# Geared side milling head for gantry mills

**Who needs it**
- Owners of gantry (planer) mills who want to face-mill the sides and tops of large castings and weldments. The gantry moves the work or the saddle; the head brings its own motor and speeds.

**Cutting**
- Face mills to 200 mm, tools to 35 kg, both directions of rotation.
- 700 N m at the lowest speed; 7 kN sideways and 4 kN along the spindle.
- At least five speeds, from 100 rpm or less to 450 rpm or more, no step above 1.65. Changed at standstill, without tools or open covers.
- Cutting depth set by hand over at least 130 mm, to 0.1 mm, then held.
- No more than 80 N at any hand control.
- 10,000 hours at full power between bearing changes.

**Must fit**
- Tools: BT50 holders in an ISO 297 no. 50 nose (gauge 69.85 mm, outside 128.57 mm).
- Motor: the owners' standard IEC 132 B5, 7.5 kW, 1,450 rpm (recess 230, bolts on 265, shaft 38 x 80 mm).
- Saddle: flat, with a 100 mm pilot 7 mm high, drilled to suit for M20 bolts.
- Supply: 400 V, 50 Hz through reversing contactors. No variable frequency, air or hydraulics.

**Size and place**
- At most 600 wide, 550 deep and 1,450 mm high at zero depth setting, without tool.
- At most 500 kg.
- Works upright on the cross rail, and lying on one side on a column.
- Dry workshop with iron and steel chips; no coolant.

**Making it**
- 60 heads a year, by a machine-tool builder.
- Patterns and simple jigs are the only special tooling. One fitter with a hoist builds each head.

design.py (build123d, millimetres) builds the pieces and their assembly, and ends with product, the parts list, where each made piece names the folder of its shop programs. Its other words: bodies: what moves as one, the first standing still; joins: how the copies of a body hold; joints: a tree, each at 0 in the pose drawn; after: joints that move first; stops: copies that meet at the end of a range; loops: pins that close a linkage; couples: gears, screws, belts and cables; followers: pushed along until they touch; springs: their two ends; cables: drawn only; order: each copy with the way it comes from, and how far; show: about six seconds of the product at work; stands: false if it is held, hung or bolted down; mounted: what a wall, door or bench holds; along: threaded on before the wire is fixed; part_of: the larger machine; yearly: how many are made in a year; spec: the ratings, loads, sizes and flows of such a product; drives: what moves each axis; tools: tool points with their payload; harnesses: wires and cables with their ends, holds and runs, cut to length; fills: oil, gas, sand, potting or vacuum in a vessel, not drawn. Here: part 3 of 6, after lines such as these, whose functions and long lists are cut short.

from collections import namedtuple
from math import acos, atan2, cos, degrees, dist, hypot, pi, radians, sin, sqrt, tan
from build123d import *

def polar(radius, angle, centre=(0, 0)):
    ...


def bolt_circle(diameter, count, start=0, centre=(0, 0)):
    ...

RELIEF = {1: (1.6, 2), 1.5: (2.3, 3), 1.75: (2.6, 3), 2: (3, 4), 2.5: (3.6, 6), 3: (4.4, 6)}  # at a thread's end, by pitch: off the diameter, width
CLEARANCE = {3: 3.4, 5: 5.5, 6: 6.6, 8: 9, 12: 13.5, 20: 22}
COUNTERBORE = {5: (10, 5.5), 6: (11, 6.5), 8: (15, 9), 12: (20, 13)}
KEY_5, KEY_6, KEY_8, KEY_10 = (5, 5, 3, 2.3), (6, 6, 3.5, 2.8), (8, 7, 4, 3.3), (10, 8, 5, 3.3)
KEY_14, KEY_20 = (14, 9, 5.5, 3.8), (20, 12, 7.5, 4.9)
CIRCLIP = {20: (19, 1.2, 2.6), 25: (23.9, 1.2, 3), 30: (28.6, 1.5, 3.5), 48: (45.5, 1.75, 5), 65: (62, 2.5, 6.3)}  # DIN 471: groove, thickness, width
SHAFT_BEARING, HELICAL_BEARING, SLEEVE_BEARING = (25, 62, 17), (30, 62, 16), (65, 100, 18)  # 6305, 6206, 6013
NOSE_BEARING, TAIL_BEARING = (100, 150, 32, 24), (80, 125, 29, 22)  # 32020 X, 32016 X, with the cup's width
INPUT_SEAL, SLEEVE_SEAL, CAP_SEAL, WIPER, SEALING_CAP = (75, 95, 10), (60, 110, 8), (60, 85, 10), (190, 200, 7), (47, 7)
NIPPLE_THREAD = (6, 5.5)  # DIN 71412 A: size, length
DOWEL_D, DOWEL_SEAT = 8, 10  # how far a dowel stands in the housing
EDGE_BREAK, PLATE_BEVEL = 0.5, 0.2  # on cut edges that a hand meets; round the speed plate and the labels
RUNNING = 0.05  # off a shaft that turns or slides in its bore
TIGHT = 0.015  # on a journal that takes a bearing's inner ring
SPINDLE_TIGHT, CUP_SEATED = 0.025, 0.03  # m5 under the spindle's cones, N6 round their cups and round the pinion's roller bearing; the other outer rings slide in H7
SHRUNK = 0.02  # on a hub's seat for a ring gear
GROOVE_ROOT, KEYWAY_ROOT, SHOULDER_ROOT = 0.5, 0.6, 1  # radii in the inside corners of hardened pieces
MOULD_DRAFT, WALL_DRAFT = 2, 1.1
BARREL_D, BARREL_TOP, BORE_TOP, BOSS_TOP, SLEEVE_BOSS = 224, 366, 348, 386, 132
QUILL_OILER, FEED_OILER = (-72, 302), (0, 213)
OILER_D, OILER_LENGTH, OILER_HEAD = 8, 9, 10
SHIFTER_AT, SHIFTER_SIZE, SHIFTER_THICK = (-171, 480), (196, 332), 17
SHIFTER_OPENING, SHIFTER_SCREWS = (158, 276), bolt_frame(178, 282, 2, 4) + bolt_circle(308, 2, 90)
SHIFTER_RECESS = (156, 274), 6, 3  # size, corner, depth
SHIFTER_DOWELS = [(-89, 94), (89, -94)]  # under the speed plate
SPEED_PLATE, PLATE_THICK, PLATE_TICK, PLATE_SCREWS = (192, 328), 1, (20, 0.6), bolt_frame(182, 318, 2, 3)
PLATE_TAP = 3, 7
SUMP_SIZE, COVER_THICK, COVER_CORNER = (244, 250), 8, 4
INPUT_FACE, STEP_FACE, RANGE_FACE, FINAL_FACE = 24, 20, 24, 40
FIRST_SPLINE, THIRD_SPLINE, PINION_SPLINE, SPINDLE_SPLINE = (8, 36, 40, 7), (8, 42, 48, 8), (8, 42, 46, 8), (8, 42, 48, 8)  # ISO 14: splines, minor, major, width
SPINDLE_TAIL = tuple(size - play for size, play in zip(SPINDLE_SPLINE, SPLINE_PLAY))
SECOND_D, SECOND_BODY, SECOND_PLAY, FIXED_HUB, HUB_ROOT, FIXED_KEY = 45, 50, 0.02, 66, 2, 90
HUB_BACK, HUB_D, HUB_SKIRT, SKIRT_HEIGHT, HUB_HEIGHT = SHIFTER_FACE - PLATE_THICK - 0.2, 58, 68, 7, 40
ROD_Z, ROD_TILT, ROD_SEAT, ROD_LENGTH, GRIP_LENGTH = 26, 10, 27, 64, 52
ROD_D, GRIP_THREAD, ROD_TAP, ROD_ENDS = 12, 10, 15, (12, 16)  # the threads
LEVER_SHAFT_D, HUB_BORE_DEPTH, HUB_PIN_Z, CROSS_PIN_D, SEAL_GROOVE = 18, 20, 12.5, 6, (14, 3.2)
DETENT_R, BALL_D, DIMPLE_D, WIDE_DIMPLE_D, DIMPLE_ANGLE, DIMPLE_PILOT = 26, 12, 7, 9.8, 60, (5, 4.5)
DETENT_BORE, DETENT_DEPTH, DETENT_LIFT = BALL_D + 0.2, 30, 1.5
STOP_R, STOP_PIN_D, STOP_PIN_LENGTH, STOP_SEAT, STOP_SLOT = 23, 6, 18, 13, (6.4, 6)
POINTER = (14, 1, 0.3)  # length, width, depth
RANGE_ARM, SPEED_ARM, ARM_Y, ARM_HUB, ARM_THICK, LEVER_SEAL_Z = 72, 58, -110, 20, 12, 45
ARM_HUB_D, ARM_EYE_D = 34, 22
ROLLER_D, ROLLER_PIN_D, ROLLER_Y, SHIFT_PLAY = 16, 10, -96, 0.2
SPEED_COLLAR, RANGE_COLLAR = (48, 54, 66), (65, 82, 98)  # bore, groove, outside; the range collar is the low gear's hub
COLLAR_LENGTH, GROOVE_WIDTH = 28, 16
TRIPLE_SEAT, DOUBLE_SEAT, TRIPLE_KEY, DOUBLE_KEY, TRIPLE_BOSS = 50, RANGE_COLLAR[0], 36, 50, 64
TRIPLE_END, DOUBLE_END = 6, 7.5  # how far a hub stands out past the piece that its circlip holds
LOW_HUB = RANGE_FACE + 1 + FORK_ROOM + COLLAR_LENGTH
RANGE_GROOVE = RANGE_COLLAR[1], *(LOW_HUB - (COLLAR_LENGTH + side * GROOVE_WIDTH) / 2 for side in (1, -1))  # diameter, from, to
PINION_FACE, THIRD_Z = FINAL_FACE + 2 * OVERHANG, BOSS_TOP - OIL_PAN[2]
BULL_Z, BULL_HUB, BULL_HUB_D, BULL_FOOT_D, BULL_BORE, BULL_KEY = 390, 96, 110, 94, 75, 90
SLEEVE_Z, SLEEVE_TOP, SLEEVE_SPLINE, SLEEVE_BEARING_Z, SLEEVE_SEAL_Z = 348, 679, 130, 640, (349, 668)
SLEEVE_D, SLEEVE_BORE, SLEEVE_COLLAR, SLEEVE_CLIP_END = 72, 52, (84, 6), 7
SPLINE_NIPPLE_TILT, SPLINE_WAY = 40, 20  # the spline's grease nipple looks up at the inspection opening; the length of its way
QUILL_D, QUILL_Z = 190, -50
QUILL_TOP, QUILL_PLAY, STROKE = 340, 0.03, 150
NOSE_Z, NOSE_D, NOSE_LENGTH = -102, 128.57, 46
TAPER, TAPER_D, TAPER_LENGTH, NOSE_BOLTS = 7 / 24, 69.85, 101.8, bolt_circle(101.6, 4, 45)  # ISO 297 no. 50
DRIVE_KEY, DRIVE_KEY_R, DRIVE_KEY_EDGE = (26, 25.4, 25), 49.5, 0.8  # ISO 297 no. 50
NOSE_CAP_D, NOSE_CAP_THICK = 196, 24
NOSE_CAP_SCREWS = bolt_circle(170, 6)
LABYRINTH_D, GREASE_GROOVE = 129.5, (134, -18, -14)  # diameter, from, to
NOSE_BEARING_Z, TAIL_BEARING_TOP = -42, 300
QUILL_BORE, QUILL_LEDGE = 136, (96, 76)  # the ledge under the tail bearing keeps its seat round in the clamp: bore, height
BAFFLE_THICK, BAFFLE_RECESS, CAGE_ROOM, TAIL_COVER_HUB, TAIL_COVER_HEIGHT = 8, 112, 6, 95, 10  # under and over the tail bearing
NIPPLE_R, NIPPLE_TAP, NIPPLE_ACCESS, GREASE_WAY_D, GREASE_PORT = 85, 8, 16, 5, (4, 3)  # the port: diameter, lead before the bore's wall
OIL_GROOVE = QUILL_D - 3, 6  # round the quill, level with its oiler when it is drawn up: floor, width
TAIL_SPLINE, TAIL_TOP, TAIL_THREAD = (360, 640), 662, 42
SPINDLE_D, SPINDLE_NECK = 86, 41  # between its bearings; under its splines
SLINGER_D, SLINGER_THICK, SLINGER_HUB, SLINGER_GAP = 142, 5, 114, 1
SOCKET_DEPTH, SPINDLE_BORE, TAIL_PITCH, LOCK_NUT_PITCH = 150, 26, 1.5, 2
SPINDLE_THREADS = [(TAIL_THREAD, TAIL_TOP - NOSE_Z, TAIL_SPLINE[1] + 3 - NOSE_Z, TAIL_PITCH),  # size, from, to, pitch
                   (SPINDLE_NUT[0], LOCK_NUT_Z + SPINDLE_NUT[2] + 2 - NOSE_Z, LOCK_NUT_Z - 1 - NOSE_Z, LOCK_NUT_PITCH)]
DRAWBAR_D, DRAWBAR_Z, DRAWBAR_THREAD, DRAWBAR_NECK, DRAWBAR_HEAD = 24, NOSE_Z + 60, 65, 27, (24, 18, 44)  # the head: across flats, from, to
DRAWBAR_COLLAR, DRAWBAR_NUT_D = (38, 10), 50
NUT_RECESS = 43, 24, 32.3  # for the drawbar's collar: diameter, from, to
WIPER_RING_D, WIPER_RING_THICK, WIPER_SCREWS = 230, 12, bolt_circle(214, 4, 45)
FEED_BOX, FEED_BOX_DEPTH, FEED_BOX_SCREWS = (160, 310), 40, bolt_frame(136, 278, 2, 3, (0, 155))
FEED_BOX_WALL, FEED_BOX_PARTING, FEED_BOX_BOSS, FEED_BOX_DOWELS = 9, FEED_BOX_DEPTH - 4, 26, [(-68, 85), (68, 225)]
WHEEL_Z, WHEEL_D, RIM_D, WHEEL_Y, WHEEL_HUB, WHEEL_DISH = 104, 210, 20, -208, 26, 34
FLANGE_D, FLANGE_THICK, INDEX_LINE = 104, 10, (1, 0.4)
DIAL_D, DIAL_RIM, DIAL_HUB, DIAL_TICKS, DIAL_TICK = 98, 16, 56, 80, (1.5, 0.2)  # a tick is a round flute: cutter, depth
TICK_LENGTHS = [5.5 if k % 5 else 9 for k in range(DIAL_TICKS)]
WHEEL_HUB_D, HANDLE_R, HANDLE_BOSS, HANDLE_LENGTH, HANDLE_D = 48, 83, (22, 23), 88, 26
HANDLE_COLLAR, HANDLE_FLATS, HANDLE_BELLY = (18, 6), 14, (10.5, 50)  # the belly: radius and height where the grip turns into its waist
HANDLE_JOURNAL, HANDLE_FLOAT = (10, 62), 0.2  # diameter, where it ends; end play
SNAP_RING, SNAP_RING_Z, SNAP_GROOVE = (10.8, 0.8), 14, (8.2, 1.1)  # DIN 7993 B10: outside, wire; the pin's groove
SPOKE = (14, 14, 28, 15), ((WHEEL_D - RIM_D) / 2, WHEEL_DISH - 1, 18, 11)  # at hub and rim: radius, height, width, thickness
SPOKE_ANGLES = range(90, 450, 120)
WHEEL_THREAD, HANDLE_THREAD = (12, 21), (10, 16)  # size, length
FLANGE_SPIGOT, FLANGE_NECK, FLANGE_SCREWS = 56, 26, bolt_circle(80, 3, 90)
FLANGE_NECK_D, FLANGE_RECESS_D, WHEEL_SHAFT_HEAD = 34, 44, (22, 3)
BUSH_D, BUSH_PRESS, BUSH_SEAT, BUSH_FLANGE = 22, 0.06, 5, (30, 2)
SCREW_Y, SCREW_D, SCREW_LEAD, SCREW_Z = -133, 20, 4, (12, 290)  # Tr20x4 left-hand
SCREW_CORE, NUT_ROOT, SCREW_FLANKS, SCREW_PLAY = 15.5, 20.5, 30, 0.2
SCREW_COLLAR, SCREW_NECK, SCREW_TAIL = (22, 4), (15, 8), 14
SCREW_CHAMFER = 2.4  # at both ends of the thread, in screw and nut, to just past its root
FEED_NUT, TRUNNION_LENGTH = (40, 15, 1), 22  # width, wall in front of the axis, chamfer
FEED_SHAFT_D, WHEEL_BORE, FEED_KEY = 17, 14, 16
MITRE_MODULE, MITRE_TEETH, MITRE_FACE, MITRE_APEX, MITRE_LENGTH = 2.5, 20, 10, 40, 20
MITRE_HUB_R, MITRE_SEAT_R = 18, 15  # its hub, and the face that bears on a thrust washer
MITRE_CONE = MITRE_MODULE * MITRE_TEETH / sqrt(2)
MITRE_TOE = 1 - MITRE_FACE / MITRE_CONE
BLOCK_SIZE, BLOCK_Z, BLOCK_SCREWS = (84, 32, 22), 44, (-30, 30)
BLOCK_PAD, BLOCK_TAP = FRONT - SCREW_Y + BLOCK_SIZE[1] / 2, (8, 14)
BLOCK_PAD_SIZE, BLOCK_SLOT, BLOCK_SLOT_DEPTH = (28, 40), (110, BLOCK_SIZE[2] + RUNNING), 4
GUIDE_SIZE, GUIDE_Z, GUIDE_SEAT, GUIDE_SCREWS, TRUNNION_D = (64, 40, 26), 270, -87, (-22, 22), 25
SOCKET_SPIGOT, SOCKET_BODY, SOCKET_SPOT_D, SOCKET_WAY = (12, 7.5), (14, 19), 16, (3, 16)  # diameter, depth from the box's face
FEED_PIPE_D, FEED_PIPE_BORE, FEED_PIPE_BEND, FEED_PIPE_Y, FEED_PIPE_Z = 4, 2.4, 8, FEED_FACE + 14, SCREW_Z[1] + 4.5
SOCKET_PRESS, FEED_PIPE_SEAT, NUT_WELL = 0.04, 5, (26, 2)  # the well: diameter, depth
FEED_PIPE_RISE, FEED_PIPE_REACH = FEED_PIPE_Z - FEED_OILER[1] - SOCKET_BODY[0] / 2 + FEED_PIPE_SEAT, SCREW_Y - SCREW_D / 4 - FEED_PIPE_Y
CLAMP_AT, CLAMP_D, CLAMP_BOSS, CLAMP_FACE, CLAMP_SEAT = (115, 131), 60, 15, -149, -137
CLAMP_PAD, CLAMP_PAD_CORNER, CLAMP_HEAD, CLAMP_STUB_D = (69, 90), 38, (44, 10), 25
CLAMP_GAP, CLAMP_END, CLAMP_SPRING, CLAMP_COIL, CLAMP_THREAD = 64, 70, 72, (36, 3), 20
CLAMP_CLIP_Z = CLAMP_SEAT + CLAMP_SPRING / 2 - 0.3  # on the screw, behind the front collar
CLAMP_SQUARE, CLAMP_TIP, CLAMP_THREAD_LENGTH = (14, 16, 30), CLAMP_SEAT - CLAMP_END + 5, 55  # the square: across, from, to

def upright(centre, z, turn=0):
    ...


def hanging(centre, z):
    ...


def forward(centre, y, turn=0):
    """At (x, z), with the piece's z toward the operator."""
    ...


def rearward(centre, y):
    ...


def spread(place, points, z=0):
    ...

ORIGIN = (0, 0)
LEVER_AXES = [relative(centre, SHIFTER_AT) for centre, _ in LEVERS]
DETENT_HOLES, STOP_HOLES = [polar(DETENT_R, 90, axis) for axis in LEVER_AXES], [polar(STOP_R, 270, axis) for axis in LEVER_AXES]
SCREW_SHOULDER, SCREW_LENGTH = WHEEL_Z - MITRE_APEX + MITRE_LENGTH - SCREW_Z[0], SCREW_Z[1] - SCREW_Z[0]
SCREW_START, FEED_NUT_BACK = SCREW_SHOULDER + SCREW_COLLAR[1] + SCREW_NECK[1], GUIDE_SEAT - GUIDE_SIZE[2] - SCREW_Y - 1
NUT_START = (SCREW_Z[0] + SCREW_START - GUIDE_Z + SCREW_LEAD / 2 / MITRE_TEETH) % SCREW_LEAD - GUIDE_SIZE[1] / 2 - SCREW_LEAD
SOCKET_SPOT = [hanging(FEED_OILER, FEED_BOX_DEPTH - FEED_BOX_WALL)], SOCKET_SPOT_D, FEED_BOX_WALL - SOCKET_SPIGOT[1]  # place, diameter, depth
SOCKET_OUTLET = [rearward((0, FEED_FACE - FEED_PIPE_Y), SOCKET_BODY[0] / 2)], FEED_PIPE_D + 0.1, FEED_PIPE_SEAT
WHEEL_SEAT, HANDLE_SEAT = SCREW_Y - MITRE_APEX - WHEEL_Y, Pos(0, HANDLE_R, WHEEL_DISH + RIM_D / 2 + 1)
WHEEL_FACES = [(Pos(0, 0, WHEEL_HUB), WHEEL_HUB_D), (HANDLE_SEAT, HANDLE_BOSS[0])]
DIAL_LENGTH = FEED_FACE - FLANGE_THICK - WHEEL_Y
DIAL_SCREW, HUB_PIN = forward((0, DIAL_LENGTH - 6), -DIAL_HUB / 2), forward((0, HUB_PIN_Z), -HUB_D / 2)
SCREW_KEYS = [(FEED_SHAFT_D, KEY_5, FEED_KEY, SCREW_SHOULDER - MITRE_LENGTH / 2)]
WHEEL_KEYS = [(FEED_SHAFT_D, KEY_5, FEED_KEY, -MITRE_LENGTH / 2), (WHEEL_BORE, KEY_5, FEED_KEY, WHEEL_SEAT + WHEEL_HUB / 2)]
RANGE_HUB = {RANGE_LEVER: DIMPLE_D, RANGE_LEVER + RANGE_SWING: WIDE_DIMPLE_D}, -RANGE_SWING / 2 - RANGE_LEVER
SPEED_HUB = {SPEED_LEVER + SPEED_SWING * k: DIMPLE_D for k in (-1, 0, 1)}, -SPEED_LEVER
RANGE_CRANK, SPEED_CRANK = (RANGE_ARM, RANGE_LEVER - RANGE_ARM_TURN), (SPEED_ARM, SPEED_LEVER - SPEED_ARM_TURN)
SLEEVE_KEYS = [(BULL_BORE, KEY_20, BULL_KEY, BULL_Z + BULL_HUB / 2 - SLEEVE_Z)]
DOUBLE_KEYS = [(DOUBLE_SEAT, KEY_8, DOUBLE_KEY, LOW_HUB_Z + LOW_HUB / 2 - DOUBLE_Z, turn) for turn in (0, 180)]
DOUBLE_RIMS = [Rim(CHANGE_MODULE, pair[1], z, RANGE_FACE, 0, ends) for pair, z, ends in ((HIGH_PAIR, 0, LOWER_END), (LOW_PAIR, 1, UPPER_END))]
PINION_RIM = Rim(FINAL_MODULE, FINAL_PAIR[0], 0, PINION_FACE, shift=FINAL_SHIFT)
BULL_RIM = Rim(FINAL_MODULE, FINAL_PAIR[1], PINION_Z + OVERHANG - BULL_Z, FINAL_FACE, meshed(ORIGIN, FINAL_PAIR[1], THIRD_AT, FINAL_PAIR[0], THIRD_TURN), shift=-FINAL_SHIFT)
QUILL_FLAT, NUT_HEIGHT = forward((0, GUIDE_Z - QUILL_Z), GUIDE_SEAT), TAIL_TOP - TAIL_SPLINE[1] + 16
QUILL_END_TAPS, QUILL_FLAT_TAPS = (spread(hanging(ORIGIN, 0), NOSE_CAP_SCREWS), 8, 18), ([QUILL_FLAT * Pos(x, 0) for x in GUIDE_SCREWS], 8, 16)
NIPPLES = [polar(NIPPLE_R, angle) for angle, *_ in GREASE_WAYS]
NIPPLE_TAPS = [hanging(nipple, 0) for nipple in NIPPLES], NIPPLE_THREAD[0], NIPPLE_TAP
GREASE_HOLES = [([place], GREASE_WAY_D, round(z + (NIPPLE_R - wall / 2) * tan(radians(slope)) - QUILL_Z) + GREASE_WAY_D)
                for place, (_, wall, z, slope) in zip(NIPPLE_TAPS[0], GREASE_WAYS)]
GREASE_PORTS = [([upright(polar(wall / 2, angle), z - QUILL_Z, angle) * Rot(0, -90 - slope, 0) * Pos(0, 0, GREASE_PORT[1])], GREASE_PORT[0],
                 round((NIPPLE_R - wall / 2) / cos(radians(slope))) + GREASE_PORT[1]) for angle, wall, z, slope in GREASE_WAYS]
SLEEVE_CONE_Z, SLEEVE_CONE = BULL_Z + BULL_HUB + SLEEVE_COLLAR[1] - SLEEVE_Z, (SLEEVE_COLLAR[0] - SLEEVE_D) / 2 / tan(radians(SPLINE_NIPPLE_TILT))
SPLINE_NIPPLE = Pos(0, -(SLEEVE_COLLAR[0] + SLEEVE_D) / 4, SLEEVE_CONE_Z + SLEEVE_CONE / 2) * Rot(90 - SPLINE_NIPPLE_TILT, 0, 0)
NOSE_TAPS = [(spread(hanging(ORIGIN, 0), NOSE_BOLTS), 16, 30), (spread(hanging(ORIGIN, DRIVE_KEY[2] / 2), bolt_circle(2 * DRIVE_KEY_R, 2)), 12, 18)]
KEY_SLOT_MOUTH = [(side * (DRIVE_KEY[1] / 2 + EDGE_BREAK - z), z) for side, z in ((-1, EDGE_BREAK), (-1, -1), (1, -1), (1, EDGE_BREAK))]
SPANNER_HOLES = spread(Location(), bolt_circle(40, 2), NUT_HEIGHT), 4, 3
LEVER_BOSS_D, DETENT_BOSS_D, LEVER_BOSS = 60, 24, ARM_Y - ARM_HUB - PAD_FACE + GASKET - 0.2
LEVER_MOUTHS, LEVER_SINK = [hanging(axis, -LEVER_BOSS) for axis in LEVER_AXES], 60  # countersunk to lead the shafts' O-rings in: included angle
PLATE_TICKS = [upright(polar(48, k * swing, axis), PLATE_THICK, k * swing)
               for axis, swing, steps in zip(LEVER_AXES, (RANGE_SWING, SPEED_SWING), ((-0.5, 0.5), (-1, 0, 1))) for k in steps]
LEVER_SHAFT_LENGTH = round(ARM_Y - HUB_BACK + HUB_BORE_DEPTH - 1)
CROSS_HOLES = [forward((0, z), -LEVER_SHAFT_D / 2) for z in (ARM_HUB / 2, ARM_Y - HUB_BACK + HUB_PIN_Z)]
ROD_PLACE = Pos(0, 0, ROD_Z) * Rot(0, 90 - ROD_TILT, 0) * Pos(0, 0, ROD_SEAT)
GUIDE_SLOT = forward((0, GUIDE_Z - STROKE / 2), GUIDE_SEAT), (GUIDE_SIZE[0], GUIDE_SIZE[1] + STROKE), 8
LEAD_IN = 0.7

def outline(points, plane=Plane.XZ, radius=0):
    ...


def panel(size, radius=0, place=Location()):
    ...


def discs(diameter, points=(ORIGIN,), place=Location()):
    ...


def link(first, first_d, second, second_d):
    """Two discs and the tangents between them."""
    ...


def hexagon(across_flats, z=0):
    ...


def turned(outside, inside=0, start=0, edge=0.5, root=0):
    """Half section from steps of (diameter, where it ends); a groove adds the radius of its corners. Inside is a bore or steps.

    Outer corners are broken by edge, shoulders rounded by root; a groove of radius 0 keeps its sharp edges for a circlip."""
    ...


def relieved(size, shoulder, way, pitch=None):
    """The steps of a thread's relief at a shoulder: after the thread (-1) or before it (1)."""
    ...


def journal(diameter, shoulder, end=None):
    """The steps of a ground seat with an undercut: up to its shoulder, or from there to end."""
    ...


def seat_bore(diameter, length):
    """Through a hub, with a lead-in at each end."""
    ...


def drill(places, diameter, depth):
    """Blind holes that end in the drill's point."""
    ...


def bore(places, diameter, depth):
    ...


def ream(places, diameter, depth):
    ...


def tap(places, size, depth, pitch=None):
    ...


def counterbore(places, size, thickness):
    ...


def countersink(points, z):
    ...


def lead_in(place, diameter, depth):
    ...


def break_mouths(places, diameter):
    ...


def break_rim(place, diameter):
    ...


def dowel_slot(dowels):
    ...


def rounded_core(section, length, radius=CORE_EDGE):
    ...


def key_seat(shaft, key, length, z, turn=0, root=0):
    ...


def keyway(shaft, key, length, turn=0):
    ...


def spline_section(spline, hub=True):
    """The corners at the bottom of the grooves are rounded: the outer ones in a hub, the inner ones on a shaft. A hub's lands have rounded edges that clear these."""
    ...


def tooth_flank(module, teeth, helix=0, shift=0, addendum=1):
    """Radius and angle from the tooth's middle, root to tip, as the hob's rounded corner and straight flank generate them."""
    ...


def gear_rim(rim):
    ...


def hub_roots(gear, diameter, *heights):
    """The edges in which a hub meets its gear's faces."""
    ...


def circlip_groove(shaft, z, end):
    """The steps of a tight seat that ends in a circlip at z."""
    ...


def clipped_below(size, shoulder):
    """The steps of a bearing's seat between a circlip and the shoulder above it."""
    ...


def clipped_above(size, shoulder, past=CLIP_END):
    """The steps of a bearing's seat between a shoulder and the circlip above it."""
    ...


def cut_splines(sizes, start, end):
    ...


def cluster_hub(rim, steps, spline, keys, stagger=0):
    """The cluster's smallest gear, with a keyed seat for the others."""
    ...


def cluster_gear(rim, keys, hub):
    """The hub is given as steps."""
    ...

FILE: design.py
def make_double_hub():
    clip = RANGE_FACE + 1 + LOW_HUB
    steps = [*journal(DOUBLE_SEAT + SHRUNK, RANGE_FACE + 1, clip), circlip_groove(DOUBLE_SEAT, clip, clip)[1], (DOUBLE_SEAT + SHRUNK, clip + DOUBLE_END)]
    return cluster_hub(DOUBLE_RIMS[0], steps, THIRD_SPLINE, DOUBLE_KEYS)


def make_double_low_gear():
    """Its long hub has the fork's groove."""
    (groove, start, end), outside = RANGE_GROOVE, RANGE_COLLAR[2]
    body = cluster_gear(DOUBLE_RIMS[1], DOUBLE_KEYS, [(groove, RANGE_FACE), (outside, start), (groove, end, SHOULDER_ROOT), (outside, LOW_HUB)])
    with BuildPart() as gear:
        add(body)
        fillet(hub_roots(gear, outside, DOUBLE_RIMS[1].z + RANGE_FACE), HUB_ROOT)
    return gear.part


def grooved_collar(inside, groove, outside):
    flange = (COLLAR_LENGTH - GROOVE_WIDTH) / 2
    with BuildPart() as collar:
        revolve(turned([(outside, flange), (groove, flange + GROOVE_WIDTH), (outside, COLLAR_LENGTH)], inside, edge=0, root=SHOULDER_ROOT), Axis.Z)
        chamfer([edge for k in (0, -1) for edge in collar.edges().group_by(Axis.Z)[k]], 0.5)
    return collar.part


def make_shift_collar():
    return grooved_collar(*SPEED_COLLAR)


def make_final_pinion():
    with BuildPart() as pinion:
        gear_rim(PINION_RIM)
        seat_bore(PINION_SPLINE[1], PINION_FACE)
        extrude(spline_section(PINION_SPLINE), PINION_FACE, mode=Mode.SUBTRACT)
    return pinion.part


def make_bull_gear():
    """Shrunk on the sleeve; its key alone would bear 800 N m with 75 N/mm2."""
    with BuildPart() as gear:
        gear_rim(BULL_RIM)
        revolve(turned([(BULL_FOOT_D, BULL_RIM.z + 1), (BULL_HUB_D, BULL_HUB)], edge=1), Axis.Z)
        fillet(hub_roots(gear, BULL_FOOT_D, BULL_RIM.z) + hub_roots(gear, BULL_HUB_D, BULL_RIM.z + FINAL_FACE), HUB_ROOT)
        seat_bore(BULL_BORE, BULL_HUB)
        keyway(BULL_BORE, KEY_20, BULL_HUB)
    return gear.part


def make_drive_sleeve():
    """Carries the bull gear in bearings of its own, so that the spindle's tail takes torque only; the bearings pass clear over its seal tracks."""
    lower, gear, upper, length = (z - SLEEVE_Z for z in (BOSS_TOP, BULL_Z, SLEEVE_BEARING_Z, SLEEVE_TOP))
    (seat, _, width), (collar, thickness) = SLEEVE_BEARING, SLEEVE_COLLAR
    with BuildPart() as sleeve:
        revolve(turned([*journal(SLEEVE_SEAL[0], lower - width - SLEEVE_CLIP_END), *clipped_below(SLEEVE_BEARING, lower)[:2], *journal(seat + TIGHT, gear),
                        *journal(BULL_BORE + SHRUNK, gear + BULL_HUB), (collar, gear + BULL_HUB + thickness), (SLEEVE_D, upper),
                        *clipped_above(SLEEVE_BEARING, upper, SLEEVE_CLIP_END), *journal(CAP_SEAL[0], upper + width + SLEEVE_CLIP_END, length)],
                       [(SPINDLE_SPLINE[1], SLEEVE_SPLINE), (SLEEVE_BORE, length)], edge=0.8, root=SHOULDER_ROOT), Axis.Z)
        extrude(spline_section(SPINDLE_SPLINE), SLEEVE_SPLINE, mode=Mode.SUBTRACT)
        key_seat(*SLEEVE_KEYS[0], root=GROOVE_ROOT)
        # A cone over the collar carries the grease nipple, whose way opens just above the splines.
        revolve(outline([(SLEEVE_D / 2, SLEEVE_CONE_Z), (collar / 2, SLEEVE_CONE_Z - thickness / 2), (collar / 2, SLEEVE_CONE_Z), (SLEEVE_D / 2, SLEEVE_CONE_Z + SLEEVE_CONE)]), Axis.Z)
        drill([SPLINE_NIPPLE], GREASE_WAY_D, SPLINE_WAY)
        bore([SPLINE_NIPPLE], NIPPLE_THREAD[0], NIPPLE_TAP)
    return sleeve.part


# Spindle and quill

def spindle_socket(stock=0):
    """The taper and the room behind it for a holder's pilot, as radius and depth."""
    small = (TAPER_D - TAPER_LENGTH * TAPER) / 2
    return [((TAPER_D - stock) / 2, 0), (small, TAPER_LENGTH - stock / TAPER), (small, SOCKET_DEPTH)]


def spindle_blank():
    front, rear = NOSE_BEARING_Z + NOSE_BEARING[2] - NOSE_Z, TAIL_BEARING_TOP - TAIL_BEARING[2] - BAFFLE_THICK - 4 - NOSE_Z
    (_, top, tail, _), (nut, nut_end, nut_start, _) = SPINDLE_THREADS
    spline_start, spline_end = (z - NOSE_Z for z in TAIL_SPLINE)
    with BuildPart() as blank:
        revolve(turned([(NOSE_D, NOSE_LENGTH), *journal(NOSE_BEARING[0] + SPINDLE_TIGHT, NOSE_LENGTH, front + 2), (SPINDLE_D, rear),
                        *journal(TAIL_BEARING[0] + SPINDLE_TIGHT, rear, nut_start - 4), (nut - RELIEF[LOCK_NUT_PITCH][0], nut_start, SHOULDER_ROOT), (nut, nut_end),
                        (SPINDLE_NECK, spline_start), (SPINDLE_TAIL[2], spline_end), (TAIL_THREAD - RELIEF[TAIL_PITCH][0], tail, KEYWAY_ROOT), (TAIL_THREAD, top)],
                       SPINDLE_BORE, edge=1, root=SHOULDER_ROOT), Axis.Z)
        with BuildSketch(Plane.XZ) as socket:
            Polygon((0, 0), *spindle_socket(), (0, SOCKET_DEPTH), align=None)
            fillet(socket.vertices().sort_by_distance(spindle_socket()[-1])[0], SHOULDER_ROOT)
        revolve(axis=Axis.Z, mode=Mode.SUBTRACT)
    return blank.part


def make_spindle():
    """Nose to ISO 297 no. 50."""
    blank = spindle_blank()
    with BuildPart() as spindle:
        add(blank)
        cut_splines(SPINDLE_TAIL, *(z - NOSE_Z for z in TAIL_SPLINE))
        extrude(panel(DRIVE_KEY[1:], KEYWAY_ROOT, Location(Plane.YZ)), NOSE_D, both=True, mode=Mode.SUBTRACT)
        slot = spindle.edges().filter_by_position(Axis.Z, 2, DRIVE_KEY[2])
        chamfer([edge for edge in slot if abs(hypot((edge @ 0.5).X, (edge @ 0.5).Y) - NOSE_D / 2) < 0.01], EDGE_BREAK)
        extrude(outline(KEY_SLOT_MOUTH, Plane.YZ), NOSE_D, both=True, mode=Mode.SUBTRACT)
        for holes in NOSE_TAPS:
            tap(*holes)
        break_mouths(*NOSE_TAPS[0][:2])
        break_mouths([hanging(ORIGIN, 0)], TAPER_D)
    return spindle.part


def drive_key_section(stock=0):
    with BuildSketch() as section:
        Rectangle(DRIVE_KEY[0], DRIVE_KEY[1] + stock)
        chamfer(section.vertices(), 1 + stock / 2)
    return section.sketch


def make_drive_key():
    with BuildPart() as key:
        extrude(drive_key_section(), DRIVE_KEY[2] / 2, both=True)
        chamfer([edge for k in (0, -1) for edge in key.edges().group_by(Axis.Z)[k]], DRIVE_KEY_EDGE)
        counterbore([Pos(0, 0, DRIVE_KEY[2] / 2)], 12, DRIVE_KEY[2])
    return key.part


def make_slinger():
    with BuildPart() as slinger:
        revolve(turned([(SLINGER_D, SLINGER_THICK), (SLINGER_HUB, NOSE_BEARING_Z - NOSE_Z - NOSE_LENGTH)], NOSE_BEARING[0] + RUNNING), Axis.Z)
    return slinger.part


def make_quill():
    front, rear, length = (z - QUILL_Z for z in (NOSE_BEARING_Z + NOSE_BEARING[2], TAIL_BEARING_TOP - TAIL_BEARING[2], QUILL_TOP))
    (floor, width), oiler = OIL_GROOVE, QUILL_OILER[1] - QUILL_Z
    with BuildPart() as quill:
        revolve(turned([(QUILL_D - QUILL_PLAY, oiler - width / 2), (floor, oiler + width / 2, SHOULDER_ROOT), (QUILL_D - QUILL_PLAY, length)],
                       [(NOSE_BEARING[1] - CUP_SEATED, front), (QUILL_BORE, rear - QUILL_LEDGE[1]), (QUILL_LEDGE[0], rear - BAFFLE_THICK),
                        (TAIL_BEARING[1] - CUP_SEATED, length)], edge=1.5), Axis.Z)
        tap(*QUILL_END_TAPS)
        # Cross slot for the guide key
        extrude(panel((QUILL_D, GUIDE_SIZE[1]), 0, QUILL_FLAT), GUIDE_SIZE[2], mode=Mode.SUBTRACT)
        tap(*QUILL_FLAT_TAPS)
        # Grease ways from the two nipples to the bearings
        for hole in GREASE_HOLES + GREASE_PORTS:
            drill(*hole)
        bore(*NIPPLE_TAPS)
    return quill.part


def make_grease_baffle():
    """Clamped under the tail bearing's cup, it clears the cage and keeps the grease from sinking into the quill."""
    inside, outside, *_ = TAIL_BEARING
    with BuildPart() as baffle:
        revolve(turned([(outside - 0.2, BAFFLE_THICK)], [(inside + 1, BAFFLE_THICK - CAGE_ROOM), (BAFFLE_RECESS, BAFFLE_THICK)], edge=0.3), Axis.Z)
    return baffle.part


def make_tail_cover():
    """Turns with the spindle, closes the quill over the tail bearing and lifts the lock nut's face above the quill's rim."""
    inside, outside, *_ = TAIL_BEARING
    with BuildPart() as cover:
        revolve(turned([(TAIL_COVER_HUB, CAGE_ROOM), (outside - 1, TAIL_COVER_HEIGHT)], inside + 2 * RUNNING), Axis.Z)
    return cover.part


def make_nose_cap():
    """Its spigot holds the front cup; with the slinger it forms a labyrinth."""
    cup, floor = NOSE_BEARING_Z + NOSE_BEARING[2] - NOSE_BEARING[3] - QUILL_Z, NOSE_Z + NOSE_LENGTH - SLINGER_GAP - QUILL_Z
    with BuildPart() as cap:
        revolve(turned([(NOSE_CAP_D, 0), (NOSE_BEARING[1] - RUNNING, cup)],
                       [(LABYRINTH_D, GREASE_GROOVE[1]), GREASE_GROOVE[::2], (LABYRINTH_D, floor), (SLINGER_D + 2 * SLINGER_GAP, cup)], -NOSE_CAP_THICK, 1.5), Axis.Z)
        counterbore(spread(hanging(ORIGIN, -NOSE_CAP_THICK), NOSE_CAP_SCREWS), 8, NOSE_CAP_THICK)
        bore(spread(Location(), NIPPLES), NIPPLE_ACCESS, NOSE_CAP_THICK)  # for the grease gun
        for centres, diameter in ((NOSE_CAP_SCREWS, COUNTERBORE[8][0]), (NIPPLES, NIPPLE_ACCESS)):
            break_mouths([hanging(centre, -NOSE_CAP_THICK) for centre in centres], diameter)
    return cap.part


def make_wiper_ring():
    with BuildPart() as ring:
        revolve(turned([(WIPER_RING_D, WIPER_RING_THICK)], [(WIPER[1], WIPER[2]), (QUILL_D + 1, WIPER_RING_THICK)]), Axis.Z)
        countersink(WIPER_SCREWS, WIPER_RING_THICK)
    return ring.part


def drawbar_blank():
    with BuildPart() as blank:
        revolve(turned([(DRAWBAR_D, 0), DRAWBAR_COLLAR, (DRAWBAR_NECK, DRAWBAR_HEAD[2])], start=DRAWBAR_Z - TAIL_TOP, edge=1.5), Axis.Z)
    return blank.part


def make_drawbar():
    """Its M24 end goes 42 into a BT50 holder (JIS B 6339), in place of the pull stud: 13 of pilot bore and 29 of thread."""
    (across, start, end), blank = DRAWBAR_HEAD, drawbar_blank()
    flats = discs(2 * across, place=Pos(0, 0, start)) - hexagon(across, start)
    with BuildPart() as bar:
        add(blank)
        extrude(flats, end - start, mode=Mode.SUBTRACT)
    return bar.part


def make_drawbar_nut():
    """Traps the drawbar's collar, so that unscrewing the bar pushes the holder out."""
    recess, start, end = NUT_RECESS
    with BuildPart() as nut:
        revolve(turned([(DRAWBAR_NUT_D, NUT_HEIGHT)], [(TAIL_THREAD, start), (recess, end), (DRAWBAR_NECK + 0.5, NUT_HEIGHT)]), Axis.Z)
        drill(*SPANNER_HOLES)
    return nut.part


def guide_key_section():
    return panel((GUIDE_SIZE[0] - RUNNING, GUIDE_SIZE[1]), GUIDE_SLOT[2] + 1)


def make_guide_key():
    """Keeps the quill from turning, stops its stroke and takes the feed nut's trunnion."""
    depth = GUIDE_SIZE[2]
    with BuildPart() as key:
        extrude(guide_key_section(), depth)
        Hole(TRUNNION_D / 2)
        counterbore([Pos(x, 0, depth) for x in GUIDE_SCREWS], 8, depth)
    return key.part


# Quill clamp

def clamp_scallop():
    """Where the quill passes the clamp's axis."""
    return discs(QUILL_D - QUILL_PLAY, place=rearward((-CLAMP_AT[0], 0), 0))


def clamp_collar(start, end, inside):
    with BuildPart() as collar:
        revolve(turned([(CLAMP_D - RUNNING, end)], inside, start, 1), Axis.Z)
        extrude(clamp_scallop(), CLAMP_D / 2, both=True, mode=Mode.SUBTRACT)
    return collar.part


def make_front_clamp_collar():
    return clamp_collar(CLAMP_GAP / 2, -CLAMP_FACE, [(CLAMP_COIL[0] + 2, CLAMP_SPRING / 2), (CLAMP_THREAD + 1, -CLAMP_SEAT), (CLAMP_HEAD[0] + 2, -CLAMP_FACE)])


def make_rear_clamp_collar():
    return clamp_collar(-CLAMP_END, -CLAMP_GAP / 2, [(CLAMP_THREAD, -CLAMP_SPRING / 2), (CLAMP_COIL[0] + 2, -CLAMP_GAP / 2)])


def clamp_screw_blank():
    """Unscrewed, it pushes the rear collar to the end of the bore, and its circlip then draws the front collar off the quill."""
    groove, thickness, _ = CIRCLIP[CLAMP_THREAD]
    with BuildPart() as blank:
        revolve(turned([(CLAMP_THREAD, CLAMP_CLIP_Z - thickness - 0.3), (groove, CLAMP_CLIP_Z, 0), (CLAMP_THREAD, 0), CLAMP_HEAD, (CLAMP_STUB_D, CLAMP_SQUARE[2])],
                       start=CLAMP_TIP, edge=1.5), Axis.Z)
    return blank.part


def make_clamp_screw():
    (across, start, end), blank = CLAMP_SQUARE, clamp_screw_blank()
    with BuildPart() as screw:
        add(blank)
        with BuildSketch(Plane.XY.offset(start)):
            Circle(across)
            Rectangle(across, across, mode=Mode.SUBTRACT)
        extrude(amount=end - start, mode=Mode.SUBTRACT)
        chamfer([edge for face in screw.faces().filter_by(Plane.XY).sort_by(Axis.Z)[-2:] for edge in face.outer_wire().edges()], EDGE_BREAK)
    return screw.part

# Quill feed

def feed_box_casting(stock=0):
    """Hollow, with screw bosses and two pads for the screw block."""
    (width, height), room = FEED_BOX, FEED_BOX_DEPTH - FEED_BOX_WALL
    with BuildPart() as hollow:
        with BuildSketch(Plane.XY.offset(-stock)) as mouth:
            with Locations((0, height / 2)):
                Rectangle(width - 19, height - 19)
            with Locations(*FEED_BOX_SCREWS, *FEED_BOX_DOWELS):
                Rectangle(FEED_BOX_BOSS, FEED_BOX_BOSS, mode=Mode.SUBTRACT)
            fillet(mouth.vertices(), 6)
        extrude(amount=room + stock, taper=MOULD_DRAFT)
        fillet(hollow.edges().group_by(Axis.Z)[-1], 3)
    with BuildPart() as box:
        for length in (FEED_BOX_DEPTH - FEED_BOX_PARTING, -FEED_BOX_PARTING - stock):
            extrude(panel(FEED_BOX, 5, Pos(0, height / 2, FEED_BOX_PARTING)), length, taper=WALL_DRAFT)
        fillet(box.edges().group_by(Axis.Z)[-1], 3)
        add(hollow.part, mode=Mode.SUBTRACT)
        for side in (-1, 1):
            extrude(panel(BLOCK_PAD_SIZE, 6, hanging((side * BLOCK_SCREWS[1], BLOCK_Z), room + 1)), room + 1 - BLOCK_PAD + BLOCK_SLOT_DEPTH + stock, taper=MOULD_DRAFT)
            fillet(box.edges(Select.NEW), 3)
    return box.part


def make_feed_box():
    casting, face, screws = feed_box_casting(), Pos(0, WHEEL_Z, FEED_BOX_DEPTH), spread(Location(), FEED_BOX_SCREWS, FEED_BOX_DEPTH)
    with BuildPart() as box:
        add(casting)
        chamfer(box.faces().sort_by(Axis.Z)[0].outer_wire().edges(), EDGE_BREAK)
        extrude(panel(BLOCK_SLOT, 0, hanging((0, BLOCK_Z), BLOCK_PAD)), BLOCK_SLOT_DEPTH, mode=Mode.SUBTRACT)
        tap([hanging((x, BLOCK_Z), BLOCK_PAD) for x in BLOCK_SCREWS], *BLOCK_TAP)
        ream([hanging(FEED_BOX_DOWELS[0], 0)], DOWEL_D, DOWEL_SEAT + 1)
        extrude(dowel_slot(FEED_BOX_DOWELS), DOWEL_SEAT + 1, mode=Mode.SUBTRACT)
        chamfer(box.edges(Select.LAST).group_by(Axis.Z)[0], EDGE_BREAK)
        bore([face], FLANGE_SPIGOT, FEED_BOX_WALL)
        bore(spread(face, FLANGE_SCREWS), 6, FEED_BOX_WALL)
        bore([Pos(*FEED_OILER, FEED_BOX_DEPTH)], SOCKET_SPIGOT[0], FEED_BOX_WALL)
        bore(*SOCKET_SPOT)
        counterbore(screws, 8, FEED_BOX_DEPTH)
        break_mouths(screws, COUNTERBORE[8][0])
    return box.part


def make_oiler_socket():
    """Pressed into the feed box from inside, with the feed pipe soldered into its side."""
    (spigot, seat), (body, length) = SOCKET_SPIGOT, SOCKET_BODY
    with BuildPart() as socket:
        revolve(turned([(body, -seat), (spigot + SOCKET_PRESS, 0)], start=-length, edge=0.3), Axis.Z)
        ream([Location()], OILER_D, OILER_LENGTH)
        drill([Location()], *SOCKET_WAY)
        drill(*SOCKET_OUTLET)
    return socket.part


def make_feed_pipe():
    start = (0, 0, -FEED_PIPE_RISE)
    with BuildPart() as pipe:
        with BuildLine() as path:
            FilletPolyline(start, (0, 0, 0), (0, FEED_PIPE_REACH, 0), radius=FEED_PIPE_BEND)
        with BuildSketch(Plane(start)):
            Circle(FEED_PIPE_D / 2)
            Circle(FEED_PIPE_BORE / 2, mode=Mode.SUBTRACT)
        sweep(path=path.wire())
    return pipe.part


def make_screw_block():
    """The feed screw's bearing, between two thrust bearings."""
    with BuildPart() as block:
        Box(*BLOCK_SIZE)
        Hole((FEED_SHAFT_D + RUNNING) / 2)
        counterbore([rearward((x, 0), BLOCK_SIZE[1] / 2) for x in BLOCK_SCREWS], 8, BLOCK_SIZE[1])
    return block.part


def groove_width(height):
    """Of the trapezoid thread's groove, so far from the pitch line toward its mouth."""
    return (SCREW_LEAD + SCREW_PLAY) / 2 + 2 * height * tan(radians(SCREW_FLANKS / 2))


def trapezoid_groove(floor, mouth, start, end):
    """Cuts Tr20x4 left-hand, ISO 2904, between two diameters, a turn at a time; start is the groove's middle on the x axis."""
    flank = (SCREW_D - SCREW_LEAD / 2) / 2
    wide, narrow = groove_width(abs(mouth / 2 - flank)) / 2, groove_width(-abs(floor / 2 - flank)) / 2
    section = outline([(floor / 2, -narrow), (mouth / 2, -wide), (mouth / 2, wide), (floor / 2, narrow)]).face()
    turn = Solid.sweep(section, Edge.make_helix(SCREW_LEAD, SCREW_LEAD, flank, lefthand=True), is_frenet=True)
    for odd in (0, 1):
        with Locations(*[(0, 0, start + k * SCREW_LEAD) for k in range(odd, int((end - start) / SCREW_LEAD) + 2, 2)]):
            add(turn, mode=Mode.SUBTRACT)


def feed_screw_blank():
    collar, thickness = SCREW_COLLAR
    with BuildPart() as blank:
        revolve(turned([*relieved(FEED_SHAFT_D, SCREW_TAIL, -1, 1), (FEED_SHAFT_D, SCREW_SHOULDER), (collar, SCREW_SHOULDER + thickness), (SCREW_NECK[0], SCREW_START),
                        (SCREW_D, SCREW_LENGTH)], edge=0), Axis.Z)
        chamfer(blank.edges().sort_by(Axis.Z)[0], 0.8)
        chamfer([edge for edge in blank.edges().filter_by(GeomType.CIRCLE) if abs(2 * edge.radius - SCREW_D) < 0.01], SCREW_CHAMFER)
    return blank.part


def make_feed_screw():
    blank = feed_screw_blank()
    with BuildPart() as screw:
        add(blank)
        key_seat(*SCREW_KEYS[0])
        trapezoid_groove(SCREW_CORE, NUT_ROOT, SCREW_START - SCREW_LEAD / 2, SCREW_LENGTH - SCREW_LEAD)
    return screw.part


def feed_nut_blank():
    (width, wall, corner), length = FEED_NUT, GUIDE_SIZE[1]
    with BuildPart() as nut:
        with Locations((0, FEED_NUT_BACK, 0)):
            Box(width, FEED_NUT_BACK + wall, length, align=(Align.CENTER, Align.MAX, Align.CENTER))
        extrude(discs(TRUNNION_D - 0.03, place=rearward(ORIGIN, FEED_NUT_BACK)), TRUNNION_LENGTH)
        chamfer(nut.edges().group_by(Axis.Y)[-1], corner)
        Hole((SCREW_D - SCREW_LEAD) / 2)
        bore([Pos(0, 0, length / 2)], *NUT_WELL)
        chamfer(nut.edges().filter_by(GeomType.CIRCLE).group_by(SortBy.RADIUS)[0], SCREW_CHAMFER)
    return nut.part


def make_feed_nut():
    blank = feed_nut_blank()
    with BuildPart() as nut:
        add(blank)
        trapezoid_groove(NUT_ROOT, SCREW_CORE, NUT_START, GUIDE_SIZE[1] / 2)
    return nut.part


def on_cone(height, size=1):
    """Radius and z of a point on the mitre gear's back cone, so high over the pitch line, drawn in toward the apex by size."""
    radius = MITRE_CONE / sqrt(2)
    return size * (radius + height / sqrt(2)), MITRE_APEX - size * (radius - height / sqrt(2))


def mitre_blank():
    heel, front = on_cone(-1.6 * MITRE_MODULE), on_cone(-1.6 * MITRE_MODULE, MITRE_TOE)
    with BuildPart() as blank:
        revolve(outline([(0, 0), (MITRE_SEAT_R, 0), (MITRE_SEAT_R, 1), (MITRE_HUB_R, 1), (MITRE_HUB_R, heel[1] - 2), heel,
                         on_cone(MITRE_MODULE), on_cone(MITRE_MODULE, MITRE_TOE), (front[0], MITRE_LENGTH), (0, MITRE_LENGTH)]), Axis.Z)
        Hole(FEED_SHAFT_D / 2)
    return blank.part


def make_mitre_gear():
    """Straight teeth with the form of the spur gear on the back cone."""
    blank, module, cone, toe = mitre_blank(), MITRE_MODULE, MITRE_CONE, MITRE_TOE

    def gap(size):
        sides = [[], []]
        for r, angle in tooth_flank(module, MITRE_TEETH * sqrt(2), addendum=1.2):
            along, across = polar(r, 180 / MITRE_TEETH / sqrt(2) - angle)
            x, z = on_cone(along - cone, size)
            for side, points in zip((-1, 1), sides):
                points.append(Vector(x, side * size * across, z))
        return Wire([*map(Edge.make_spline, sides), *(Edge.make_line(sides[0][k], sides[1][k]) for k in (0, -1))])

    with BuildPart() as gear:
        add(blank)
        with PolarLocations(0, MITRE_TEETH, 180 / MITRE_TEETH):
            add(Solid.make_loft([gap(1.05), gap(toe - 0.05)], ruled=True), mode=Mode.SUBTRACT)
        keyway(FEED_SHAFT_D, KEY_5, MITRE_LENGTH)
    return gear.part


def make_wheel_shaft():
    shoulder = WHEEL_SEAT + WHEEL_HUB - 2
    with BuildPart() as shaft:
        revolve(turned([(WHEEL_SHAFT_HEAD[0], -MITRE_LENGTH), (FEED_SHAFT_D, WHEEL_SEAT), (WHEEL_BORE, shoulder), *relieved(WHEEL_THREAD[0], shoulder, 1),
                        (WHEEL_THREAD[0], shoulder + WHEEL_THREAD[1])], start=-MITRE_LENGTH - WHEEL_SHAFT_HEAD[1]), Axis.Z)
        for seat in WHEEL_KEYS:
            key_seat(*seat)
    return shaft.part


def make_wheel_flange():
    with BuildPart() as flange:
        revolve(turned([(FLANGE_SPIGOT - RUNNING, 0), (FLANGE_D, FLANGE_THICK), (FLANGE_NECK_D, FLANGE_NECK)], [(FLANGE_RECESS_D, BUSH_SEAT), (BUSH_D, FLANGE_NECK)], -4), Axis.Z)
        counterbore(spread(Location(), FLANGE_SCREWS, FLANGE_THICK), 6, FLANGE_THICK)
        with Locations((0, FLANGE_D / 2, FLANGE_THICK / 2)):  # index for the dial
            Box(INDEX_LINE[0], 2 * INDEX_LINE[1], FLANGE_THICK, mode=Mode.SUBTRACT)
    return flange.part


def make_wheel_bush():
    """Pressing it in takes up half of its play."""
    with BuildPart() as bush:
        revolve(turned([(BUSH_FLANGE[0], 0), (BUSH_D + BUSH_PRESS, FLANGE_NECK - BUSH_SEAT)], FEED_SHAFT_D + 2 * RUNNING, -BUSH_FLANGE[1], 0.3), Axis.Z)
    return bush.part


def dial_blank():
    with BuildPart() as blank:
        revolve(turned([(DIAL_D, DIAL_RIM), (DIAL_HUB, DIAL_LENGTH)],
                       [(FLANGE_NECK_D + 1, FLANGE_NECK - FLANGE_THICK + 0.1), (FEED_SHAFT_D + RUNNING, DIAL_LENGTH)], 0.5, 1), Axis.Z)
    return blank.part


def dial_ticks():
    cutter, depth = DIAL_TICK
    return [hanging(centre, 0) for centre in bolt_circle(DIAL_D + cutter - 2 * depth, DIAL_TICKS, 90)]


def make_dial():
    """Eighty ticks of 0.05; a set screw lets it be zeroed."""
    blank = dial_blank()
    with BuildPart() as dial:
        add(blank)
        for length in set(TICK_LENGTHS):
            bore([place for place, tick in zip(dial_ticks(), TICK_LENGTHS) if tick == length], DIAL_TICK[0], length)
        bore([DIAL_SCREW], 5, DIAL_HUB / 2)
    return dial.part


def handwheel_casting(stock=0):
    rim, swell, (boss, height) = (WHEEL_D - RIM_D) / 2, 2 * stock * tan(radians(MOULD_DRAFT)), HANDLE_BOSS
    with BuildPart() as wheel:
        extrude(discs(WHEEL_HUB_D + swell, place=hanging(ORIGIN, WHEEL_HUB + stock)), WHEEL_HUB + 2 * stock, taper=MOULD_DRAFT)
        with Locations((0, 0, WHEEL_DISH)):
            Torus(rim, RIM_D / 2, rotation=(0, 0, SPOKE_ANGLES[0]))
        for angle in SPOKE_ANGLES:
            for reach, z, width, thickness in SPOKE:
                with BuildSketch(Plane((*polar(reach, angle), z), x_dir=(0, 0, 1), z_dir=(*polar(1, angle), 0))):
                    Ellipse(thickness / 2, width / 2)
            loft()
            fillet(wheel.edges(Select.NEW), 3)
        extrude(discs(boss + swell, place=HANDLE_SEAT * hanging(ORIGIN, stock)), height + stock, taper=MOULD_DRAFT)
        fillet(wheel.edges(Select.NEW), 2)
    return wheel.part


def make_handwheel():
    casting = handwheel_casting()
    with BuildPart() as wheel:
        add(casting)
        for seat, diameter in WHEEL_FACES:
            break_rim(seat, diameter)
        bore([HANDLE_SEAT], HANDLE_THREAD[0], HANDLE_BOSS[1])
        Hole(WHEEL_BORE / 2)
        keyway(WHEEL_BORE, KEY_5, WHEEL_HUB)
    return wheel.part


def handle_pin_blank():
    (size, stud), (seat, end), (groove, width) = HANDLE_THREAD, HANDLE_JOURNAL, SNAP_GROOVE
    with BuildPart() as blank:
        revolve(turned([*relieved(size, 0, -1), HANDLE_COLLAR, (seat - RUNNING, SNAP_RING_Z - width / 2), (groove, SNAP_RING_Z + width / 2), (seat - RUNNING, end)],
                       start=-stud, edge=0), Axis.Z)
        chamfer([blank.edges().sort_by(Axis.Z)[k] for k in (0, -1)], 1)
    return blank.part


def make_handle_pin():
    """Screwed into the handwheel by two flats."""
    blank, (collar, height) = handle_pin_blank(), HANDLE_COLLAR
    with BuildPart() as pin:
        add(blank)
        with BuildSketch():
            with GridLocations(HANDLE_FLATS + collar, 0, 2, 1):
                Rectangle(collar, collar)
        extrude(amount=height, mode=Mode.SUBTRACT)
    return pin.part


def make_wheel_handle():
    """Revolves on its pin, where a snap ring keeps it."""
    (collar, height), (seat, end), ball = HANDLE_COLLAR, HANDLE_JOURNAL, HANDLE_D / 2
    foot = height + HANDLE_FLOAT
    with BuildPart() as handle:
        with BuildSketch(Plane.XZ):
            with BuildLine():
                Polyline((collar / 2, foot), (seat / 2 + 1, foot), (0, foot + seat / 2 + 1), (0, HANDLE_LENGTH))
                crown = CenterArc((0, HANDLE_LENGTH - ball), ball, 0, 90)
                belly = TangentArc(crown @ 0, HANDLE_BELLY, tangent=(0, -1))
                TangentArc(belly @ 1, (collar / 2, foot), tangent=belly % 1)
            make_face()
        revolve(axis=Axis.Z)
        ream([hanging(ORIGIN, foot)], seat, end - height + 1)
        with Locations((0, 0, SNAP_RING_Z)):
            Cylinder(SNAP_RING[0] / 2, SNAP_RING[1], mode=Mode.SUBTRACT)
    return handle.part


# Shifters

def lever_bosses():
    return [link(axis, LEVER_BOSS_D, detent, DETENT_BOSS_D) for axis, detent in zip(LEVER_AXES, DETENT_HOLES)]


def shifter_cover_casting(stock=0):
    """A rim for the gasket, and two bosses for the lever shafts and their detents."""
    (size, corner, depth), bosses = SHIFTER_RECESS, lever_bosses()
    with BuildPart() as cover:
        extrude(panel(SHIFTER_SIZE, COVER_CORNER, Pos(0, 0, SHIFTER_THICK)), -SHIFTER_THICK - stock, taper=WALL_DRAFT)
        extrude(panel(size, corner, Pos(0, 0, -stock)), depth + stock, taper=5, mode=Mode.SUBTRACT)
        for boss in bosses:
            extrude(Pos(0, 0, depth) * boss, -depth - LEVER_BOSS - stock, taper=3)
        fillet(cover.edges().filter_by_position(Axis.Z, depth - 0.1, depth + 0.1), 2)
    return cover.part


def make_shifter_cover():
    casting, face = shifter_cover_casting(), Pos(0, 0, SHIFTER_THICK)
    with BuildPart() as cover:
        add(casting)
        chamfer([edge for z in (0, SHIFTER_THICK) for edge in cover.faces().filter_by_position(Axis.Z, z - 0.1, z + 0.1)[0].outer_wire().edges()], EDGE_BREAK)
        # Holes for the lever shafts, detents, stop pins and dowels
        with Locations(*LEVER_AXES):
            Hole(LEVER_SHAFT_D / 2)
        for mouth in LEVER_MOUTHS:
            lead_in(mouth, LEVER_SHAFT_D, LEAD_IN / tan(radians(LEVER_SINK / 2)))
        bore(spread(face, DETENT_HOLES), DETENT_BORE, DETENT_DEPTH)
        ream(spread(face, STOP_HOLES), STOP_PIN_D, STOP_SEAT)
        bore(spread(face, SHIFTER_DOWELS[:1]), DOWEL_D, SHIFTER_THICK)
        extrude(dowel_slot(SHIFTER_DOWELS), SHIFTER_THICK, mode=Mode.SUBTRACT)
        counterbore(spread(face, SHIFTER_SCREWS), 6, SHIFTER_THICK)
        tap(spread(face, PLATE_SCREWS), *PLATE_TAP)
    return cover.part


def make_speed_plate():
    """Engraved opposite each lever with a tick for each of its positions."""
    with BuildPart() as plate:
        with BuildSketch():
            RectangleRounded(*SPEED_PLATE, 3)
            for centres, diameter in ((LEVER_AXES, LEVER_SHAFT_D + 2), (DETENT_HOLES, BALL_D + 1), (STOP_HOLES, STOP_PIN_D + 1), (PLATE_SCREWS, CLEARANCE[3])):
                with Locations(*centres):
                    Circle(diameter / 2, mode=Mode.SUBTRACT)
        extrude(amount=PLATE_THICK)
        chamfer(plate.faces().sort_by(Axis.Z)[-1].outer_wire().edges(), PLATE_BEVEL)
        with Locations(*PLATE_TICKS):
            Box(*PLATE_TICK, 0.6, mode=Mode.SUBTRACT)
    return plate.part


def hub_blank():
    with BuildPart() as blank:
        revolve(turned([(HUB_SKIRT, SKIRT_HEIGHT), (HUB_D, HUB_HEIGHT)], [(LEVER_SHAFT_D, HUB_BORE_DEPTH), (0, HUB_HEIGHT)], edge=1.5, root=GROOVE_ROOT), Axis.Z)
    return blank.part


def dimples(positions):
    """Place, diameter, and depth to the cone's tip."""
    return [(hanging(polar(DETENT_R, 90 - angle), 0), diameter, diameter / 2 / tan(radians(DIMPLE_ANGLE / 2))) for angle, diameter in positions.items()]


def stop_arc(positions):
    inset = degrees((STOP_SLOT[0] - STOP_PIN_D) / 2 / STOP_R)
    with BuildSketch() as arc:
        SlotArc(Edge.make_circle(STOP_R, start_angle=270 - max(positions) + inset, end_angle=270 - min(positions) - inset), STOP_SLOT[0])
    return arc.sketch


def lever_hub(positions, pointer):
    """With a dimple for each position of the lever, an arc that the stop pin ends, and a pointer line."""
    blank, (length, width, depth) = hub_blank(), POINTER
    with BuildPart() as hub:
        add(blank)
        extrude(discs(ROD_D + 2, place=ROD_PLACE), 6, mode=Mode.SUBTRACT)
        tap([ROD_PLACE], ROD_D, ROD_TAP)
        bore([HUB_PIN], CROSS_PIN_D, HUB_D)
        for place, diameter, tip in dimples(positions):
            drill([place], *DIMPLE_PILOT)
            with Locations(place):
                Cone(0, diameter / 2, tip, align=(Align.CENTER, Align.CENTER, Align.MAX), mode=Mode.SUBTRACT)
        add(rounded_core(Pos(0, 0, -1) * stop_arc(positions), STOP_SLOT[1] + 1, GROOVE_ROOT), mode=Mode.SUBTRACT)
        with BuildSketch(Plane(upright(polar(HUB_D / 2, pointer), HUB_HEIGHT, pointer))):
            SlotCenterToCenter(2 * length, width)
        extrude(amount=-depth, mode=Mode.SUBTRACT)
    return hub.part


def make_range_hub():
    return lever_hub(*RANGE_HUB)


def make_speed_hub():
    return lever_hub(*SPEED_HUB)


def make_lever_rod():
    """Has no neck where it is bent most: like a stud, it is screwed into the hub as far as its thread goes."""
    with BuildPart() as rod:
        revolve(turned([(ROD_D, ROD_LENGTH), *relieved(GRIP_THREAD, ROD_LENGTH, 1), (GRIP_THREAD, ROD_LENGTH + ROD_ENDS[1])], start=-ROD_ENDS[0], edge=1), Axis.Z)
    return rod.part


def make_lever_shaft():
    diameter, (groove, width) = LEVER_SHAFT_D - RUNNING, SEAL_GROOVE
    with BuildPart() as shaft:
        revolve(turned([(diameter, LEVER_SEAL_Z - width / 2), (groove, LEVER_SEAL_Z + width / 2), (diameter, LEVER_SHAFT_LENGTH)], edge=1), Axis.Z)
        bore(CROSS_HOLES, CROSS_PIN_D, LEVER_SHAFT_D)
    return shaft.part


def arm_pin(turn):
    return Rot(0, 0, turn) * forward((0, ARM_HUB / 2), -ARM_HUB_D / 2 - 5)


def shifter_arm(length, pin_turn):
    with BuildPart() as arm:
        extrude(link(ORIGIN, ARM_HUB_D, (length, 0), ARM_EYE_D), ARM_THICK)
        extrude(discs(ARM_HUB_D), ARM_HUB)
        Hole(LEVER_SHAFT_D / 2)
        with Locations((length, 0)):
            Hole(ROLLER_PIN_D / 2)
        with Locations(arm_pin(pin_turn)):
            Hole(CROSS_PIN_D / 2)
    return arm.part


def make_range_arm():
    return shifter_arm(*RANGE_CRANK)
